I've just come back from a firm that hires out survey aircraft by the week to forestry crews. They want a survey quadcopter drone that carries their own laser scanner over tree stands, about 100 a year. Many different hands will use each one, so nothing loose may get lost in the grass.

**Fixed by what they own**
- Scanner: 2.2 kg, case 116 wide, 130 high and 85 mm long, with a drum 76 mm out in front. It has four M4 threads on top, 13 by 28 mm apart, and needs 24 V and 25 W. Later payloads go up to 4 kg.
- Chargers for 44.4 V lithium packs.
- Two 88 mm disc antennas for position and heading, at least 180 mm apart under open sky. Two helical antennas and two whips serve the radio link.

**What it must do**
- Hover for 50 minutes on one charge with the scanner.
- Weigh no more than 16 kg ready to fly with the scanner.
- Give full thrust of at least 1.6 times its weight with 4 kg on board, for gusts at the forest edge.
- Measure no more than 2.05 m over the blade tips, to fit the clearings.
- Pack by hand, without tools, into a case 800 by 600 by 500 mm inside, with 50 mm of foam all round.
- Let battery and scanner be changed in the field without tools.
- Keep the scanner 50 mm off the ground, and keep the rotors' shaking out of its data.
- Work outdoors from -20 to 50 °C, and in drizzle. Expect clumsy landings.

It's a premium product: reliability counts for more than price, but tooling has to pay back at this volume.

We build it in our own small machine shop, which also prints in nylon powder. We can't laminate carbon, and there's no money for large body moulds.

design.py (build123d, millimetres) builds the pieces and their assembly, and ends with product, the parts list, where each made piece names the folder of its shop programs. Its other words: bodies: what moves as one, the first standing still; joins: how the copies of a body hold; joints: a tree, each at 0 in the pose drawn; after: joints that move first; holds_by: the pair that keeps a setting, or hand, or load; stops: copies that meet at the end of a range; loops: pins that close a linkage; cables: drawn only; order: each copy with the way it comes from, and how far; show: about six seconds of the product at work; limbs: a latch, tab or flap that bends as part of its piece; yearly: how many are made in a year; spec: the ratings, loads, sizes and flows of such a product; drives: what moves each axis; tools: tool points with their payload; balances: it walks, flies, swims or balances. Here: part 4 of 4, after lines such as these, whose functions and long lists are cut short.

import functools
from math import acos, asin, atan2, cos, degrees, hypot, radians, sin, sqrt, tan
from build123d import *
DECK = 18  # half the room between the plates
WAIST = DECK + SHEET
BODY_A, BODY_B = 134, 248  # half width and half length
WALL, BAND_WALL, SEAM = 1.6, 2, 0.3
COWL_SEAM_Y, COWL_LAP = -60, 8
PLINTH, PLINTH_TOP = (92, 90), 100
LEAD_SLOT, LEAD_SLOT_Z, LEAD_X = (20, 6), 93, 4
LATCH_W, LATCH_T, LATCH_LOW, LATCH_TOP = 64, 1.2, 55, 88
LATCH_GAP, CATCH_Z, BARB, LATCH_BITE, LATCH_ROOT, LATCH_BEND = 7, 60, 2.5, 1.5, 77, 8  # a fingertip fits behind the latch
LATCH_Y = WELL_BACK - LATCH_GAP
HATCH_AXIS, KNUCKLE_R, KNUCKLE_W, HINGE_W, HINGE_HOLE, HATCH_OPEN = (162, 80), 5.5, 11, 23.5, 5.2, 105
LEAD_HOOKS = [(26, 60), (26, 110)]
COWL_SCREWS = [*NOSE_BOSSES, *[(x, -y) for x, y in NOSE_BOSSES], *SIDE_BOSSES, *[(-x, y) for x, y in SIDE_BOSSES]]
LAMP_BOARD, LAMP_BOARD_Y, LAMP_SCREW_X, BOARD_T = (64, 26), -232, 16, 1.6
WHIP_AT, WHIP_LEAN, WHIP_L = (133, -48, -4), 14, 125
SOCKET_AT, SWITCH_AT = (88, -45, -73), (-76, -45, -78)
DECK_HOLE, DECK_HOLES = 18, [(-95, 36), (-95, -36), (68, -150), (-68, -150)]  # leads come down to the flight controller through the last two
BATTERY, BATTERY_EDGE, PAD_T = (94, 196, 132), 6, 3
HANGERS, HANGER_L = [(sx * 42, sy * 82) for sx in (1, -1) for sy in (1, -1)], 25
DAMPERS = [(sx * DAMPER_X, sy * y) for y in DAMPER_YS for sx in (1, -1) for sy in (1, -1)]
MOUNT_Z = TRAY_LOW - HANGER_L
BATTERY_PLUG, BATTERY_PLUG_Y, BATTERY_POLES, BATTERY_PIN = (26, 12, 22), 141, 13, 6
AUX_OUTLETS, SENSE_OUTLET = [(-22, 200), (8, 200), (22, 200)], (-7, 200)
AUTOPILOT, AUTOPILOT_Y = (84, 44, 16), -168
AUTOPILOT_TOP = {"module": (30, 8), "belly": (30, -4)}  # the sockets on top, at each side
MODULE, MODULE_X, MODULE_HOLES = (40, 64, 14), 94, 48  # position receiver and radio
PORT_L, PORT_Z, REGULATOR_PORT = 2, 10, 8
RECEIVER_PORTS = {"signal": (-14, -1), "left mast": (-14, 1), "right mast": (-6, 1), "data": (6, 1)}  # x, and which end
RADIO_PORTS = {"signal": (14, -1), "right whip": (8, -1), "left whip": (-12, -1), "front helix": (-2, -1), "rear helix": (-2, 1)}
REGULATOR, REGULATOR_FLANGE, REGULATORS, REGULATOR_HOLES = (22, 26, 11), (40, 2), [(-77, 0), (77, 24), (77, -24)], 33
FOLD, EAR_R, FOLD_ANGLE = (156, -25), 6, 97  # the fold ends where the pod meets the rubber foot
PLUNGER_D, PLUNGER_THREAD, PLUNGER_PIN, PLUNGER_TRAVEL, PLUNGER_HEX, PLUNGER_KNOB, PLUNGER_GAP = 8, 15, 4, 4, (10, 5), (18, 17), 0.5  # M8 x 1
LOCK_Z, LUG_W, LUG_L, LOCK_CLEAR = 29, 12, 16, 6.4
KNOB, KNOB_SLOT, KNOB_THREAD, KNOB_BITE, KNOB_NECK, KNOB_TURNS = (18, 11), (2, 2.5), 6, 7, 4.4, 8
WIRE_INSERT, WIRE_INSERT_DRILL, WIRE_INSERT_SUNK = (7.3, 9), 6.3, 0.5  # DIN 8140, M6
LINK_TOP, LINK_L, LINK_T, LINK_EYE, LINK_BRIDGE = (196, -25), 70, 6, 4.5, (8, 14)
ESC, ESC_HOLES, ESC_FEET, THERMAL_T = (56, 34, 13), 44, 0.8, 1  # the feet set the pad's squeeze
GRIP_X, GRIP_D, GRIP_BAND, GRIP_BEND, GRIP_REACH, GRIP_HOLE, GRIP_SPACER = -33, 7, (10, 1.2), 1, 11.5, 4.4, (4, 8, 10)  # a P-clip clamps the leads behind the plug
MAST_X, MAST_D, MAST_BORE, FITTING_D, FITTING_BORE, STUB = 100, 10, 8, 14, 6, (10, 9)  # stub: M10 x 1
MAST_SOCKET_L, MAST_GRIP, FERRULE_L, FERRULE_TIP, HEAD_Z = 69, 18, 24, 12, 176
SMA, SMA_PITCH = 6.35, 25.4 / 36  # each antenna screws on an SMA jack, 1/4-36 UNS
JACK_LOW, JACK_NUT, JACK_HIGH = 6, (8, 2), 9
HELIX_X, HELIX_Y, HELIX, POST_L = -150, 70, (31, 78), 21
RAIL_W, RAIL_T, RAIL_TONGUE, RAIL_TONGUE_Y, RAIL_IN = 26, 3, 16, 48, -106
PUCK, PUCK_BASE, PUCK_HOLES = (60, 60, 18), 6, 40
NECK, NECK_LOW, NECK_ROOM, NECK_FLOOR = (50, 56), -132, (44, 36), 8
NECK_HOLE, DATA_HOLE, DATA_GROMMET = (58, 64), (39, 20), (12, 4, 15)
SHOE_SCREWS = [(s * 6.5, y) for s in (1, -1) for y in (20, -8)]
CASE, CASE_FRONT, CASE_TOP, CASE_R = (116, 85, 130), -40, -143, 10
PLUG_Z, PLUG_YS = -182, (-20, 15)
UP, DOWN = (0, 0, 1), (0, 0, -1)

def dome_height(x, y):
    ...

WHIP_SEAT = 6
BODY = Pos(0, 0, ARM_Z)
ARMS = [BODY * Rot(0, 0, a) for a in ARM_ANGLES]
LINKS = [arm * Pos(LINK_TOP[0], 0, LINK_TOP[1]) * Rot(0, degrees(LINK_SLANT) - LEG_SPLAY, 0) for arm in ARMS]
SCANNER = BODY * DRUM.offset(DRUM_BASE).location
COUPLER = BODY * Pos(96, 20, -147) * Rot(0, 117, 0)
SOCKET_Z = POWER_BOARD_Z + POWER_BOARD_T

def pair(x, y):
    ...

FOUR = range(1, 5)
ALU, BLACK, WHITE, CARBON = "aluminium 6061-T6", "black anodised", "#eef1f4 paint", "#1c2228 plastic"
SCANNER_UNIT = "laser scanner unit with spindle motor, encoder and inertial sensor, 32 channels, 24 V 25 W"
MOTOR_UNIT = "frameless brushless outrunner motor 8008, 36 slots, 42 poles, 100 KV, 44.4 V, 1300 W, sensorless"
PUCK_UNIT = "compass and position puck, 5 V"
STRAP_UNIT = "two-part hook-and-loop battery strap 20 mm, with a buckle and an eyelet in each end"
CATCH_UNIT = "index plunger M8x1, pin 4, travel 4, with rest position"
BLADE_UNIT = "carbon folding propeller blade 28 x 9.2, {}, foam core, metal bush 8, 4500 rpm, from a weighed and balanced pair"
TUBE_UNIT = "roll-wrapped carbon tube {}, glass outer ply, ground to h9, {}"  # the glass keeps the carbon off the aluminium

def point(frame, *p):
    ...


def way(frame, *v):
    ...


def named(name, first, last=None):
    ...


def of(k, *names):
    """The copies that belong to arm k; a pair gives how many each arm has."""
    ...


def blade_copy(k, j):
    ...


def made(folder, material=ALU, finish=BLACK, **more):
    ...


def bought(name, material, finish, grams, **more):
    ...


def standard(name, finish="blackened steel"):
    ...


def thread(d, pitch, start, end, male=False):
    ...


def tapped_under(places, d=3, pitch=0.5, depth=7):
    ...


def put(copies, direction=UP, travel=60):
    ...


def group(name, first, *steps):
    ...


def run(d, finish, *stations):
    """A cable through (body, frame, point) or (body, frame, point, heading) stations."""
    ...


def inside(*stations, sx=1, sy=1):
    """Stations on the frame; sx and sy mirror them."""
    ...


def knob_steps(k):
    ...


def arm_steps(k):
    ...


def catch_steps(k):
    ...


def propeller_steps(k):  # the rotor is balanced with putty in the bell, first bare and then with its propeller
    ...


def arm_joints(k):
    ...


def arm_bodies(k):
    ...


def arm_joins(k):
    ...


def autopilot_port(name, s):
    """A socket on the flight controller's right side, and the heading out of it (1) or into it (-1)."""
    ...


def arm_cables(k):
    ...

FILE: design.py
def body_cables():
    lift, high = WAIST + 6, WAIST + 26
    to_nose = lambda z, name: [((58, -96, z), (0, -1, 0)), ((59, -128, z), (0, -1, 0)), ((43, AUTOPILOT_Y + AUTOPILOT_TOP[name][1] + 7, 14), (-1, -0.8, 0)), autopilot_port(name, -1)]
    over_deck = lambda x, z, name: [((x, -120, z), (0, -1, 0)), ((x + 4, DECK_HOLES[-1][1], DECK + 1), (0, -0.8, -1)), autopilot_port(name, -1)]
    from_board = lambda n, z: [((AUX_OUTLETS[n][0], AUX_OUTLETS[n][1], SOCKET_Z), UP), ((AUX_OUTLETS[n][0] * 1.5, AUX_OUTLETS[n][1] - 22, z), (0.3 * AUX_OUTLETS[n][0] / 16, -1, 0))]
    regulator = lambda n, s: (REGULATORS[n][0], REGULATORS[n][1] + s * REGULATOR_PORT, WAIST + REGULATOR[2] + PORT_L)
    port = lambda side, x, end, s: ((side * MODULE_X + x, end * (MODULE[1] / 2 + PORT_L), PORT_Z - DECK), (0, s * end, 0))  # s: out of it (1) or into it (-1)
    receiver, radio = lambda name, s=-1: port(1, *RECEIVER_PORTS[name], s), lambda name: port(-1, *RADIO_PORTS[name], -1)
    lead, coax, plug_x, aft = "black plastic", "black rubber", CASE[0] / 2 + 36, (0, 1, 0)
    return [
        *[run(6.5, finish, *inside(((s * BATTERY_POLES / 2, BATTERY[1] / 2, 58), aft), ((s * BATTERY_POLES / 2, BATTERY_PLUG_Y - 24, 58), aft),
                                  ((s * BATTERY_POLES / 2, BATTERY_PLUG_Y, SOCKET_Z + 2 * BATTERY_PLUG[2]), DOWN))) for s, finish in ((1, "red silicone"), (-1, "black silicone"))],
        run(3, lead, *inside(*from_board(0, lift), ((-63, 110, lift), (0, -1, 0)), ((-77, 22, high), (0, -1, 0)), (regulator(0, 1), DOWN))),
        run(3, lead, *inside(*from_board(1, lift), ((63, 110, lift), (0, -1, 0)), ((77, 46, high), (0, -1, 0)), (regulator(1, 1), DOWN))),
        run(3, lead, *inside(*from_board(2, lift + 4), ((62, 110, lift + 4), (0, -1, 0)), ((66, 40, high + 4), (0, -1, 0)), ((76, 0, high + 4), (0.2, -1, 0)), (regulator(2, 1), DOWN))),
        run(2.5, lead, *inside((regulator(0, -1), UP), ((-76, -22, high), (0.1, -1, 0)), *[((-x, y, z), (-a, b, c)) for (x, y, z), (a, b, c) in over_deck(66, lift, "supply")])),
        run(2.5, lead, *inside((regulator(1, -1), UP), ((70, 6, high - 2), (-0.5, -1, 0)), ((64, -40, lift + 10), (0, -1, -0.2)), *over_deck(66, lift, "supply"))),
        run(3, lead, *inside((regulator(2, -1), UP), ((89, -43, high + 2), (1, -0.9, 0)), ((102, -54, WAIST + 10), DOWN), ((102, -54, -WAIST), DOWN), ((*SOCKET_AT[:2], SOCKET_AT[2] + 9), DOWN))),
        run(2.5, lead, *inside(((SOCKET_AT[0], SOCKET_AT[1] - 3, SOCKET_AT[2] + 9), UP), ((99, -57, -WAIST), UP), ((84, -64, 9), (-1, -0.3, 0)), *to_nose(9, "belly"))),
        run(2.5, lead, *inside(((-SWITCH_AT[0], SWITCH_AT[1], SWITCH_AT[2] + 16), UP), ((99, -57, -WAIST), UP), ((84, -64, 9), (-1, -0.3, 0)), *to_nose(9, "belly"), sx=-1)),
        *[run(2.5, lead, *inside(receiver("signal", 1), ((68, -58, 12), (-0.3, -1, 0)), *to_nose(12, "module"), sx=s)) for s in (1, -1)],
        run(2.5, lead, *inside(((*SENSE_OUTLET, SOCKET_Z), UP), ((-24, SENSE_OUTLET[1] - 24, lift + 4), (-0.6, -1, 0)), ((-62, 110, lift + 4), (0, -1, 0)), ((-62, 0, lift + 4), (0, -1, 0)),
                               *[((-x, y, z), (-a, b, c)) for (x, y, z), (a, b, c) in over_deck(62, lift + 4, "sensor")])),
        run(2.5, lead, *inside(((0, AUTOPILOT_Y - AUTOPILOT[1] / 2 - PORT_L, PAD_T + AUTOPILOT[2] / 2 - DECK), (0, -1, 0)), ((0, LAMP_BOARD_Y + BOARD_T, -8), (0, -1, 0)))),
        run(2.5, lead, ("hatch", BODY, (0, -PUCK[1] / 2 - 3, PLINTH_TOP + PUCK_BASE + 4), (0, -1, 0)), ("hatch", BODY, (1, -PLINTH[1] / 2 - 1, PLINTH_TOP + PUCK_BASE + 4), (0, -1, 0)),
            ("hatch", BODY, (LEAD_X, -PLINTH[1] / 2 - 1, LEAD_SLOT_Z), aft), ("hatch", BODY, (LEAD_X, PAD_T + 1 - PLINTH[1] / 2, LEAD_SLOT_Z), aft), ("hatch", BODY, (24, 10, 87), (0.15, 1, -0.15)),
            *[("hatch", BODY, (x, y, dome_height(x, y) - WALL - 3.3), (0, 1, -y / 800)) for x, y in LEAD_HOOKS],
            *inside(((28, 144, 56), (0.1, 0.6, -1)), ((40, 172, 38), (1, 0.7, 0)), ((60, 160, 38), (0.2, -1, 0)), ((62, 110, lift + 8), (0, -1, 0)), ((59, 0, lift + 6), (0, -1, 0)), *over_deck(61, lift + 6, "sensor"))),
        run(2.5, coax, *inside(((MAST_X, 0, HEAD_Z - JACK_LOW), DOWN), ((MAST_X, 0, WAIST - STUB[1]), DOWN), ((MAST_X + 1, 12, 0), (0.2, 1, 0)), ((MAST_X + 6, 36, 2), aft), ((MAST_X - 3, 47, -3), (-1, 0, -0.5)),
                               receiver("right mast"))),
        run(2.5, coax, *inside(((-MAST_X, 0, HEAD_Z - JACK_LOW), DOWN), ((-MAST_X, 0, WAIST - STUB[1]), DOWN), ((-MAST_X + 4, 12, 1), (0.4, 1, 0)), ((-68, 58, 12), (0.3, 1, 0)), ((-58, 96, 12), aft),
                               ((-40, 114, 12), (1, 0, 0)), ((40, 114, 12), (1, 0, 0)), ((58, 96, 12), (0, -1, 0)), ((68, 58, 12), (0.3, -1, 0)), receiver("left mast"))),
        run(2.5, coax, *inside(((WHIP_SEAT + 5 - WHIP_AT[0], *WHIP_AT[1:]), (1, 0, 0)), radio("left whip"))),
        run(2.5, coax, *inside(((WHIP_AT[0] - WHIP_SEAT - 5, *WHIP_AT[1:]), (-1, 0, 0)), ((78, -44, 10), (-1, -0.3, 0)), ((62, -66, 14.5), (-0.2, -1, 0)), ((56, -96, 14.5), (0, -1, 0)), ((40, -114, 14.5), (-1, 0, 0)),
                               ((-40, -114, 14.5), (-1, 0, 0)), ((-56, -96, 14.5), aft), ((-64, -62, 14.5), (-0.3, 1, 0)), ((-78, -45, 2), (-0.8, 0.6, -0.8)), radio("right whip"))),
        *[run(2.5, coax, *inside(((HELIX_X, s * HELIX_Y, WAIST + RAIL_T + POST_L - JACK_LOW), DOWN), ((HELIX_X, s * HELIX_Y, 8), DOWN), ((-BODY_A, s * (HELIX_Y - 8), -8), (1, 0, 0)),
                                 ((-116, s * (HELIX_Y - 8), -8), (1, 0, 0)), radio(name))) for s, name in ((1, "rear helix"), (-1, "front helix"))],
        run(4.5, coax, *inside(((*SOCKET_AT[:2], SOCKET_AT[2] - 42), DOWN), (95, -40, -146), (113, -22, -180), (136, 8, -208), ((133, -4, -223), (-0.5, -1, -0.3)), (112, -20, -203), ((plug_x, PLUG_YS[0], PLUG_Z), (-1, 0, 0.5)))),
        run(4, coax, *inside(receiver("data", 1), ((100, 54, -WAIST - 2), (-0.2, 0, -1)), (80, 40, -44), (56, 24, -60), ((*DATA_HOLE, MOUNT_Z + 3), DOWN), ((*DATA_HOLE, MOUNT_Z - 5), DOWN), ((54, 20, -128), (1, 0, -0.6))),
            ("frame", COUPLER, (0, 0, 0), UP)),
        run(4, coax, ("frame", COUPLER, (0, 0, 12), (1, 0, 1)), *inside(((114, 12, -168), DOWN), ((plug_x, PLUG_YS[1], PLUG_Z), (-1, 0, 0)))),
    ]


ALL_ROTORS = lambda angle: {f"rotor {k}": angle for k in FOUR}
ANTENNA_THREAD = [thread(SMA, SMA_PITCH, (0, 0, JACK_NUT[1] + 0.2), (0, 0, JACK_HIGH + 1))]
INSERT_HOMES = ["Nose cowl-1" if y < COWL_SEAM_Y else "Canopy-1" for _, y in COWL_SCREWS]

product = {
    "name": "Survey quadcopter drone with laser scanner",
    "yearly": 100,
    "pieces": {
        "Lower plate": made("lower_plate"), "Upper plate": made("upper_plate"), "Web": made("web"), "Standoff": made("standoff", finish="#b3261e anodised"),
        "Battery tray": made("battery_tray", "aluminium 5052-H32"), "Battery pad": made("battery_pad", "foam", "black foam"), "Damping pad": made("autopilot_pad", "foam", "grey foam"),
        "Arm block": made("arm_block"), "Leg bracket": made("leg_bracket"), "Root sleeve": made("root_sleeve"), "Loom guide": made("loom_guide", "PA12", "black plastic"), "Link": made("link"),
        "Leg knuckle": made("leg_knuckle"), "Leg clamp": made("leg_clamp"), "Foot": made("foot", "rubber EPDM", "black rubber"),
        "Lock knob": made("lock_knob", "stainless steel 303", "stainless steel", threads=[thread(KNOB_THREAD, 1, (0, 0, -LUG_L), (0, 0, -LUG_L - KNOB_BITE), True)]),
        "Fold pin": made("fold_pin", "stainless steel 303", "blackened steel"), "Link pin": made("link_pin", "stainless steel 303", "blackened steel"),
        "Pod": made("pod"), "Pod cap": made("pod_cap"), "Pod cover": made("pod_cover"), "Thermal pad": made("thermal_pad", "silicone", "grey rubber"),
        "Motor base": made("motor_base"), "Bell": made("bell"), "Shaft": made("shaft", "stainless steel 303", "stainless steel"),
        "Inner spacer": made("inner_spacer", finish="aluminium"), "Outer spacer": made("outer_spacer", finish="aluminium"), "End washer": made("end_washer", "stainless steel 303", "stainless steel"),
        "Hub": made("hub"), "Hub plate": made("hub_plate", finish="#8c9094 anodised"), "Pivot sleeve": made("pivot_sleeve", "stainless steel 303", "stainless steel"),
        **{name: made(name.lower().replace(" ", "_"), "PA12", "#0e1420 paint") for name in ("Nose band", "Tail band", "Right band", "Left band")},
        **{name: made(name.lower().replace(" ", "_"), "PA12", WHITE) for name in ("Nose cowl", "Canopy", "Hatch", "Chin cowl", "Tail cowl")},
        **{name: made(name.lower().replace(" ", "_"), "foam", "black foam") for name in ("End gasket", "Side gasket", "Rail gasket", "Mast seal", "Lead seal")},
        "Belly box": made("belly_box", "PA12", "#b9bdc2 paint"),
        "Lamp lens": made("lens", "acrylic", "#f4f1e2 plastic"), "Signal lens": made("lens", "acrylic", "#20222c plastic"),  # opal and smoked acrylic, which both pass light
        "Mast socket": made("mast_socket"), "Mast ferrule": made("mast_ferrule"), "Antenna post": made("antenna_post"), "Antenna rail": made("antenna_rail"),
        "Mount plate": made("mount_plate"), "Payload plate": made("payload_plate"), "Payload neck": made("payload_neck"), "Payload shoe": made("payload_shoe", finish="#c9cacc anodised"),
        "Power board": made("power_board", "FR4", "green"), "Lamp board": made("lamp_board", "FR4", "green"),
        "Arm tube": bought(TUBE_UNIT.format("30 x 24, high-modulus fibre, 200 GPa", "cut to length and drilled in a jig"), "carbon fibre", CARBON, 144),
        "Leg tube": bought(TUBE_UNIT.format("12 x 8", "cut to length, drilled and notched in a jig"), "carbon fibre", CARBON, 38),
        "Mast tube": bought(TUBE_UNIT.format("10 x 8", "cut to length"), "carbon fibre", CARBON, 4.4),
        **{f"Propeller blade {hand}": bought(BLADE_UNIT.format(hand), "carbon fibre", "#c6c5c4 plastic", 40) for hand in ("CW", "CCW")},
        "Stator": bought(MOTOR_UNIT, "copper on silicon steel", "copper", 135), "Magnet ring": bought(MOTOR_UNIT, "steel with neodymium magnets", "steel", 42),
        "Bearing outer ring": standard("BEARING 6901", "steel"), "Bearing inner ring": standard("BEARING 6901", "steel"),
        "Speed controller": bought("potted three-phase speed controller, 60 V 60 A, sensorless", "aluminium and epoxy", "dark grey plastic", 55, threads=tapped_under(pair(ESC_HOLES / 2, 0), depth=8)),
        "Battery": bought("lithium battery pack 12S 44.4 V 30 Ah 1332 Wh, with handle, protection board, fuse and thermistor", "lithium cells in a plastic case", "#30343a plastic", 4900),
        "Battery strap": bought(STRAP_UNIT, "fabric", "black fabric", 10, flexible=True), "Strap buckle": bought(STRAP_UNIT, "acetal", "black plastic", 1),
        "Strap washer": bought("large washer ISO7093 M3, 9 x 0.8, stainless", "stainless steel", "stainless steel", 0.35),
        "Loom boot": bought("three-hole cable boot 26, grips leads of 3.5, 3.5 and 2.5", "rubber EPDM", "black rubber", 4.5),
        "Controller plug": bought("keyed cable plug with latch, two power and two signal contacts, 60 A", "nylon and brass", "#e8b400 plastic", 5),
        "Phase plug": bought("MR60 cable plug, three poles, keyed, 60 A", "nylon and brass", "#e8b400 plastic", 4),
        "Loom clamp": bought("nylon P-clip 7 mm, 10 wide, M4, black", "pa6", "black plastic", 0.7, flexible=True),
        "Clamp spacer": bought("aluminium round spacer M4 x 10, threaded, outside 8", "aluminium", "plain aluminium", 1, threads=tapped_under([(0, 0)], 4, 0.7, GRIP_SPACER[2])),
        "Battery socket": bought("anti-spark battery connector, board socket, 150 A", "nylon and brass", "#e8b400 plastic", 12),
        "Battery plug": bought("anti-spark battery connector, cable plug, 150 A", "nylon and brass", "#e8b400 plastic", 14),
        "Motor socket": bought("XT60 board socket, 60 A", "nylon and brass", "#e8b400 plastic", 4), "Motor plug": bought("XT60 cable plug, 60 A", "nylon and brass", "#e8b400 plastic", 4),
        "Motor fuse": bought("cartridge fuse 10 x 38 with solder pins, 40 A, 500 V DC", "ceramic and brass", "white plastic", 10),
        "Flight controller": bought("flight controller with inertial sensors and barometer, two 5 V inputs, 3 W", "plastic", "#9a9da0 plastic", 60),
        "Position receiver": bought("two-antenna RTK position receiver, 5 V 1.5 W, external antennas", "aluminium", "dark grey anodised", 45, threads=tapped_under(pair(0, MODULE_HOLES / 2))),
        "Radio": bought("command and data radio, 5 V 4 W, external antennas", "aluminium", "#27508c anodised", 55, threads=tapped_under(pair(0, MODULE_HOLES / 2))),
        "Avionics regulator": bought("step-down regulator module, 60 V in, 5 V 5 A out", "aluminium", "#27508c anodised", 16),
        "Payload regulator": bought("step-down regulator module, 60 V in, 24 V 3 A out", "aluminium", "#b3261e anodised", 18),
        "Compass base": bought(PUCK_UNIT, "plastic", "#b9bdc2 plastic", 18, threads=tapped_under(pair(PUCK_HOLES / 2, 0), depth=PUCK_BASE)), "Compass radome": bought(PUCK_UNIT, "plastic", "#23262b plastic", 22),
        "Mast antenna": bought("multi-band position antenna, 88 across, screws on an SMA jack", "plastic", "#23282e plastic", 55, threads=ANTENNA_THREAD),
        "Helical antenna": bought("helical antenna 31 x 78, screws on an SMA jack", "plastic", "#1a2027 plastic", 28, threads=ANTENNA_THREAD),
        "Antenna jack": bought("thread-in SMA jack, 1/4-36, sealed, on a coaxial lead with an MMCX plug", "stainless steel", "stainless steel", 3.5,
                               threads=[thread(SMA, SMA_PITCH, (0, 0, a), (0, 0, b), True) for a, b in ((0, -JACK_LOW), (JACK_NUT[1], JACK_HIGH))]),
        "Whip antenna": bought("radio whip antenna with bulkhead elbow", "plastic", "black plastic", 14, threads=[thread(6, 1, (-1, 0, 0), (-WHIP_SEAT - 5, 0, 0), True)]),
        "Arming switch": bought("sealed arming push switch, 5 V, M6 bush", "plastic", "black plastic", 4, threads=[thread(6, 1, (0, 0, 0), (0, 0, 9), True)]),
        "Payload socket": bought("circular connector M12, 8 pins, panel socket, 4 A", "brass", "nickel", 14, threads=[thread(12, 1, (0, 0, 0), (0, 0, 9), True), thread(12, 1, (0, 0, -20), (0, 0, -10))]),
        "Payload plug": bought("circular connector M12, 8 pins, cable plug, 4 A", "plastic", "black plastic", 12, threads=[thread(12, 1, (0, 0, -20), (0, 0, -10.5), True)]),
        **{name: bought("sealed cable plug M8, 4 A", "brass", finish, 12, threads=[thread(8, 1, (0, 0, 0), (0, 0, -7), True)])
           for name, finish in (("Scanner supply plug", "nickel"), ("Scanner data plug", "black plastic"))},
        "Data coupler": bought("sealed in-line Ethernet coupler, moulded on its cable", "plastic", "black plastic", 14),
        "Scanner case": bought(SCANNER_UNIT, "aluminium", "#d4d6d8 paint", 1500, threads=[*[thread(4, 0.7, (x, y, CASE_TOP), (x, y, CASE_TOP - 9)) for x, y in SHOE_SCREWS],
                                                                                          *[thread(8, 1, (CASE[0] / 2, y, PLUG_Z), (CASE[0] / 2 - 7.5, y, PLUG_Z)) for y in PLUG_YS]]),
        "Scanner window": bought(SCANNER_UNIT, "PC", "#2a3440 plastic", 40), "Scanner guard": bought(SCANNER_UNIT, "aluminium", "#9aa3ad paint", 110), "Scanner head": bought(SCANNER_UNIT, "aluminium", "dark grey anodised", 450),
        "Damper ball": bought("hollow silicone damper ball 20 x 15, 40 Shore A, 2.9 N/mm, for 9 mm holes in 2 mm plates", "silicone", "black rubber", 2.2),
        "Catch body": bought(CATCH_UNIT, "zinc steel", "blackened steel", 6, threads=[thread(PLUNGER_D, 1, (0, 0, -1), (0, 0, -PLUNGER_THREAD), True)]),
        "Catch pin": bought(CATCH_UNIT, "steel pin, blackened, with a pa6 knob", "black plastic", 6),
        **{name: bought("stainless blind rivet 3.2 x 10, dome, grip 5 to 6.5, set wet in sealant", "stainless steel", "blackened steel", 0.87, set=True) for name in ("Root rivet", "Pod rivet")},
        "Keeper pin": bought("slotted spring pin ISO 8752 2 x 10, stainless", "stainless spring steel 301", "stainless steel", 0.15, flexible=True),
        "Leg pin": bought("slotted spring pin ISO 8752 3 x 16, stainless", "stainless spring steel 301", "blackened steel", 0.53, flexible=True),
        "Knob O-ring": standard("ORING 7x1.5", "black rubber"), "Blade O-ring": standard("ORING 8x1.8", "black rubber"),
        "Hatch gasket": bought("self-adhesive soft EPDM foam tape 3 x 2, cut to length", "foam", "black foam", 0.6, flexible=True),
        "Hanger": bought("aluminium round spacer M3 x 25, threaded, outside 6", "aluminium", "plain aluminium", 1.5, threads=tapped_under([(0, 0)], depth=HANGER_L)),
        "Board spacer": bought("aluminium round spacer M3 x 6, plain, outside 6", "aluminium", "plain aluminium", 0.3),
        "Blade washer": bought("thrust washer 12 x 24 x 1.5, fibre-filled bearing polymer, 80 MPa", "fibre-filled nylon", "dark grey plastic", 0.7),
        "Thread insert": bought("free-running wire thread insert M6 x 9, DIN 8140 A, stainless, dry-film lubricated", "stainless steel", "stainless steel", 0.7,
                                threads=[thread(d, 1, (0, 0, 0), (0, 0, WIRE_INSERT[1]), male) for d, male in ((KNOB_THREAD, False), (WIRE_INSERT[0], True))]),
        **{name: standard("ISO7380 M3x8", "stainless steel") for name in ("Upper plate screw, thread lock", "Lower plate screw, thread lock", "Regulator screw, thread lock", "Cover screw, thread lock", "Compass screw", "Rail screw, thread lock", "Hanger screw, thread lock", "Neck screw, thread lock")},
        **{name: standard("ISO4762 M3x12", "stainless steel") for name in ("Bracket screw, thread lock", "Pinch screw, thread lock", "Cap screw, thread lock", "Belly screw, thread lock")},
        **{name: standard(size, "stainless steel") for name, size in (
            ("Board screw", "ISO4762 M3x16"), ("Board nut", "ISO10511 M3"), ("Motor screw, thread lock", "ISO4762 M4x10"), ("End screw, thread lock", "ISO7380 M5x10"), ("Hub screw, thread lock", "ISO7380 M3x25"),
            ("Cowl screw, thread lock", "ISO4762 M3x50"), ("Strap screw, thread lock", "ISO7380 M3x6"), ("Shoe screw, thread lock", "ISO4762 M4x16"), ("Lamp screw", "TAPPING 2.9x9.5"), ("Fold clip", "DIN6799 4"),
            ("Link clip", "DIN6799 4"), ("Blade screw, thread lock", "ISO7380 M5x20"), ("Stop pin", "ISO2338 3x10"), ("Clinch nut", "CLINCH M3"), ("Fitting nut", "ISO4035 M10x1"), ("Bulkhead nut", "ISO4035 M6"), ("Socket nut", "ISO4035 M12x1"),
            ("Catch nut", "ISO4035 M8x1"), ("Spacer screw, thread lock", "ISO7380 M4x6"), ("Clamp screw, thread lock", "ISO7380 M4x8"), ("Clamp washer", "ISO7089 M4"))},
        "Plate grommet": bought("rubber grommet for a 16 mm hole, 16 x 12, 2 mm panel", "rubber", "black rubber", 1.44, flexible=True),
        "Mount grommet": bought("split strain-relief grommet for a 12 mm hole and a 4 mm cable, 2 mm panel", "rubber EPDM", "black rubber", 1.1),
        "Lead sleeve": bought("silicone sleeve 4 x 2.8, cut to length, as a cable bush", "silicone", "black rubber", 0.1, flexible=True),
        "Coax sleeve": bought("silicone sleeve 6 x 3, cut to length and slit, as a cable bush", "silicone", "black rubber", 0.2, flexible=True),
        "Cowl insert": standard("INSERT M3x6", "brass"),
    },
    "bodies": {"frame": ["Lower plate-1"], **{name: copies for k in FOUR for name, copies in arm_bodies(k).items()},
               "hatch": ["Hatch-1", "Lead seal-1", "Compass base-1", "Compass radome-1", *named("Compass screw", 1, 2)], "scanner head": ["Scanner head-1"]},
    "joins": [
        *[j for k in FOUR for j in arm_joins(k)],
        *[[f"Clinch nut-{n}", "Battery tray-1" if n <= 8 else "Upper plate-1", "press"] for n in range(1, 23)],
        *[[f"Cowl insert-{n + 1}", home, "press"] for n, home in enumerate(INSERT_HOMES)],  # knurled and melted in
        *[[f"{name}-{n}", "Nose band-1", "glue"] for name in ("Lamp lens", "Signal lens") for n in (1, 2)],
        *[[f"Mast tube-{n}", f"{name}-{n}", "glue"] for name in ("Mast socket", "Mast ferrule") for n in (1, 2)],
        *[[f"Coax sleeve-{n}", home, "glue"] for n, home in enumerate([*named("Mast socket", 1, 2), *named("Antenna post", 1, 2)], 1)],
        *[[f"Battery strap-{n}", "Battery-1", "tie"] for n in (1, 2)],  # drawn tight over the battery and closed by hook and loop
        *[[copy, f"{home} band-1", "glue"] for copy, home in zip([*named("End gasket", 1, 4), *named("Side gasket", 1, 3), "Rail gasket-1"],
                                                                 ("Tail", "Nose", "Tail", "Nose", "Right", "Right", "Left", "Left"))],
        ["Nose cowl-1", "Canopy-1", "glue"], ["Hatch gasket-1", "Nose cowl-1", "glue"], ["Hatch gasket-1", "Canopy-1", "glue"], ["Lead seal-1", "Hatch-1", "glue"],
        *[[copy, "Canopy-1", "glue"] for copy in named("Mast seal", 1, 2)], ["Keeper pin-5", "Payload shoe-1", "press"], ["Stop pin-1", "Payload neck-1", "press"],
        ["Battery pad-1", "Battery tray-1", "glue"], ["Damping pad-1", "Lower plate-1", "glue"], ["Flight controller-1", "Damping pad-1", "glue"],
        ["Battery socket-1", "Power board-1", "solder"], ["Battery plug-1", "Battery socket-1", "press"],  # like the motor plugs, it holds by its spring contacts and pulls out by hand
    ],
    "joints": [
        *[j for k in FOUR for j in arm_joints(k)],
        {"name": "hatch", "type": "hinge", "on": "frame", "moves": "hatch", "at": point(BODY, 0, *HATCH_AXIS), "axis": [-1, 0, 0], "range": [0, HATCH_OPEN], "after": {"latch": LATCH_BEND}, "holds_by": "hand"},
        {"name": "scanner", "type": "hinge", "on": "frame", "moves": "scanner head", "at": point(SCANNER, 0, 0, 0), "axis": [0, -1, 0]},
    ],
    "limbs": [{"name": "latch", "of": "Hatch-1", "box": [[-LATCH_W / 2 - 1, LATCH_Y - LATCH_T - 1, LATCH_LOW - 1], [LATCH_W / 2 + 1, LATCH_Y + BARB + 0.2, LATCH_ROOT]],
               "at": point(BODY, 0, LATCH_Y - LATCH_T / 2, LATCH_ROOT), "axis": [-1, 0, 0], "range": [0, LATCH_BEND]}],
    "loops": [{"between": [f"link {k}", f"leg {k}"], "at": point(LINKS[k - 1], 0, 0, -LINK_L), "axis": way(ARMS[k - 1], 0, 1, 0)} for k in FOUR],
    "stops": [*[{"joint": f"{joint} {k}", "at": at, "between": of(k, *names)} for k in FOUR for joint, at, *names in (
                  ("fold", 0, "Root sleeve", "Arm block"), ("fold", FOLD_ANGLE, "Pod cover", "Foot"), ("lock", 0, "Lock knob", "Root sleeve"), ("lock", 360 * KNOB_TURNS, "Lock knob", "Keeper pin"))],
              *[{"joint": f"blade {k}{'ab'[j - 1]}", "at": at, "between": [blade_copy(k, j), f"Hub-{k}"]} for k in FOUR for j in (1, 2) for at in (-90, 90)],
              {"joint": "hatch", "at": 0, "between": ["Hatch-1", "Nose cowl-1"]}, {"joint": "hatch", "at": HATCH_OPEN, "between": ["Hatch-1", "Canopy-1"]}],
    "drives": [*[{"joint": f"rotor {k}", "by": [f"Stator-{k}", f"Magnet ring-{k}"], "rated": 1.5, "peak": 3, "speed": 3700 * 6} for k in FOUR],
               {"joint": "scanner", "by": ["Scanner case-1", "Scanner head-1"], "rated": 0.02, "peak": 0.05, "speed": 20 * 360}],
    "tools": [{"on": "Payload neck-1", "at": point(BODY, 0, 0, NECK_LOW), "payload_kg": 4}],
    "balances": True,
    # Rails. 44.4 V from the battery (50.4 full), 38 A in hover and 120 A at peak, through the anti-spark plug, which isolates everything, to the power board.
    # Rotors 1 to 4: 44.4 V, 30 A peak from an XT60 outlet with a 40 A fuse by a red and a black 14 AWG wire to the 60 A speed controller in the pod; the stator's three phase leads plug into it.
    #   Both wires and the command pair, each in polyurethane, run unbroken through the block's boot, the sleeve's funnel, the coil and the pod's clamp to the controller's latched plug.
    #   Each controller takes its command from the flight controller by that white twisted pair, finds the rotor's angle from the back voltage and brakes electrically.
    # 5 V, 5 A, twice: fused outlets feed the two avionics regulators by two-core leads, and these the flight controller's two inputs.
    #   It feeds and reads the position receiver, the radio, the compass puck, the lamp board, the power board's current and voltage outputs and the arming switch, which inhibits all four drives.
    #   Each of its 13 leads has a keyed socket: in the flanks the four commands, both supplies, compass and power board; on top receiver, radio, payload and switch; in front the lamps.
    # 24 V, 3 A: a fused outlet feeds the payload regulator, and this the payload socket, with the flight controller's serial data and timing pulse; the outer loop leads on to the scanner and its drive.
    #   The data lead joins the position receiver to the scanner through the coupler.
    # Coaxial leads: both mast antennas to the position receiver; both whips and both helical antennas to the radio. Their MMCX plugs pass the fittings' bores before the slit bushes go in.
    "cables": [*[c for k in FOUR for c in arm_cables(k)], *body_cables()],
    "order": [
        {"put": ["Lower plate-1"]}, put(named("Plate grommet", 1, 3), UP, 10),
        put(named("Arm block", 1, 4)), put(named("Leg bracket", 1, 4), DOWN), put(named("Bracket screw, thread lock", 1, 16), DOWN),
        put(named("Standoff", 1, 8)), put(named("Lower plate screw, thread lock", 1, 8), DOWN),
        group("tray", "Battery tray-1", put(named("Clinch nut", 1, 8)), put(named("Hanger", 1, 4), DOWN), put(named("Hanger screw, thread lock", 1, 4)), put("Battery pad-1")),
        put("@tray", UP, 120), put(named("Lower plate screw, thread lock", 9, 12), DOWN),
        put(["Position receiver-1", "Radio-1"]), put(named("Lower plate screw, thread lock", 13, 16), DOWN), put("Damping pad-1"), put("Flight controller-1"),
        group("power board", "Power board-1", put(["Battery socket-1", *named("Motor socket", 1, 4), *named("Motor fuse", 1, 4)])),
        put(named("Board spacer", 1, 6)), put("@power board"), put(named("Board screw", 1, 6), DOWN), put(named("Board nut", 1, 6)),
        *[put(f"Loom boot-{k}", way(ARMS[k - 1], 1, 0, 0), 30) for k in FOUR],  # each with its wires, which are laid while the frame is open
        put(["Motor plug-1", "Motor plug-2"], (1, 0, 0), 12), put(["Motor plug-3", "Motor plug-4"], (-1, 0, 0), 12),
        put(named("Web", 1, 4)), put(named("Lower plate screw, thread lock", 17, 28), DOWN),
        group("nose", "Nose band-1", put([*named("Lamp lens", 1, 2), *named("Signal lens", 1, 2)], (0, -1, 0), 20), put("Lamp board-1", (0, 1, 0), 30), put(named("Lamp screw", 1, 2), (0, 1, 0), 30)),
        group("right side", "Right band-1", put("Whip antenna-1", (1, 0, 0), 20), put("Bulkhead nut-1", (-1, 0, 0), 20)),
        group("left side", "Left band-1", put("Whip antenna-2", (-1, 0, 0), 20), put("Bulkhead nut-2", (1, 0, 0), 20)),
        group("deck", "Upper plate-1", put("Plate grommet-4", UP, 10), put(named("Clinch nut", 9, 22), DOWN), put(named("Mast socket", 1, 2)), put(named("Fitting nut", 1, 2), DOWN),
              put(named("Mast tube", 1, 2)), put(named("Mast ferrule", 1, 2)), put(named("Antenna jack", 1, 2)), put(named("Coax sleeve", 1, 2), DOWN, 15)),
        put("@deck"), put(named("Upper plate screw, thread lock", 1, 36)),
        put([*named("Avionics regulator", 1, 2), "Payload regulator-1"]), put(named("Regulator screw, thread lock", 1, 6)),
        put("@nose", (0, -1, 0), 80), put("Tail band-1", (0, 1, 0), 80), put("@right side", (1, 0, 0)), put("@left side", (-1, 0, 0)),
        group("rail", "Antenna rail-1", put(named("Antenna post", 1, 2)), put(named("Fitting nut", 3, 4), DOWN), put(named("Antenna jack", 3, 4)), put(named("Coax sleeve", 3, 4), DOWN, 15)),
        put("@rail"), put(named("Rail screw, thread lock", 1, 4)),
        put([*named("End gasket", 1, 2), "Side gasket-1", "Rail gasket-1"], UP, 10), put([*named("End gasket", 3, 4), *named("Side gasket", 2, 3)], DOWN, 10),
        *[step for k in FOUR for step in arm_steps(k)],
        group("mount", "Payload plate-1", put("Payload neck-1", DOWN), put("Thread insert-5", (0, 1, 0), 15), put("Stop pin-1", DOWN, 15), put(named("Neck screw, thread lock", 1, 4)),
              put(named("Damper ball", 1, len(DAMPERS)), DOWN, 15), put("Mount plate-1", DOWN), put("Mount grommet-1", DOWN, 10)),
        put("@mount", DOWN), put(named("Hanger screw, thread lock", 5, 8), DOWN), put("Belly box-1", DOWN, 130), put(named("Belly screw, thread lock", 1, 4), DOWN, 90),
        put("Battery-1", UP, 160), *[put(of(n, "Battery strap", "Strap buckle"), UP, 80) for n in (1, 2)], put(named("Strap washer", 1, 4)), put(named("Strap screw, thread lock", 1, 4)),
        group("top", "Nose cowl-1", put("Canopy-1", UP, 80), put(named("Cowl insert", 1, len(COWL_SCREWS)), DOWN), put(named("Mast seal", 1, 2), DOWN, 20), put("Hatch gasket-1", UP, 20)),
        put("@top", UP, 180),
        group("chin", "Chin cowl-1", put(["Payload socket-1", "Arming switch-1"], DOWN), put(["Socket nut-1", "Bulkhead nut-3"])),
        put("@chin", DOWN, 120), put("Tail cowl-1", DOWN, 120), put(named("Cowl screw, thread lock", 1, len(COWL_SCREWS)), DOWN, 90),
        *[step for k in FOUR for step in catch_steps(k)], put("Battery plug-1"),
        group("hatch", "Hatch-1", put(["Compass base-1", "Compass radome-1"]), put(named("Compass screw", 1, 2), DOWN), put("Lead seal-1", (0, -1, 0), 15)),
        put("@hatch"), put("Link pin-13", (1, 0, 0), 32), put("Link pin-14", (-1, 0, 0), 32), put(named("Link clip", 13, 14), UP, 15), put([*named("Mast antenna", 1, 2), *named("Helical antenna", 1, 2)]),
        {"group": "scanner", "steps": [{"put": ["Scanner case-1", "Scanner head-1", "Scanner window-1", "Scanner guard-1"]}, put("Payload shoe-1"), put(named("Shoe screw, thread lock", 1, 4)), put(["Scanner supply plug-1", "Scanner data plug-1"], (1, 0, 0))]},
        put("@scanner", (0, 1, 0), 90), *knob_steps(5), put("Payload plug-1", DOWN, 20), put("Data coupler-1", (1, 0, 0), 20),
        *[step for k in FOUR for step in propeller_steps(k)],
    ],
    "show": [{"move": ALL_ROTORS(360), "seconds": 1.5}, {"light": True, "seconds": 0.5}, {"move": {**ALL_ROTORS(3600), "scanner": 1440}, "seconds": 4, "steady": True}],
    "spec": {"grams": 14200, "volts": 44.4, "watts": 1500, "run_hours": 0.83, "rpm": 2550, "use": "outdoor", "celsius": [-20, 50],
             "loads": [{"on": f"Motor base-{k}", "newtons": 75, "way": UP} for k in FOUR]},
}
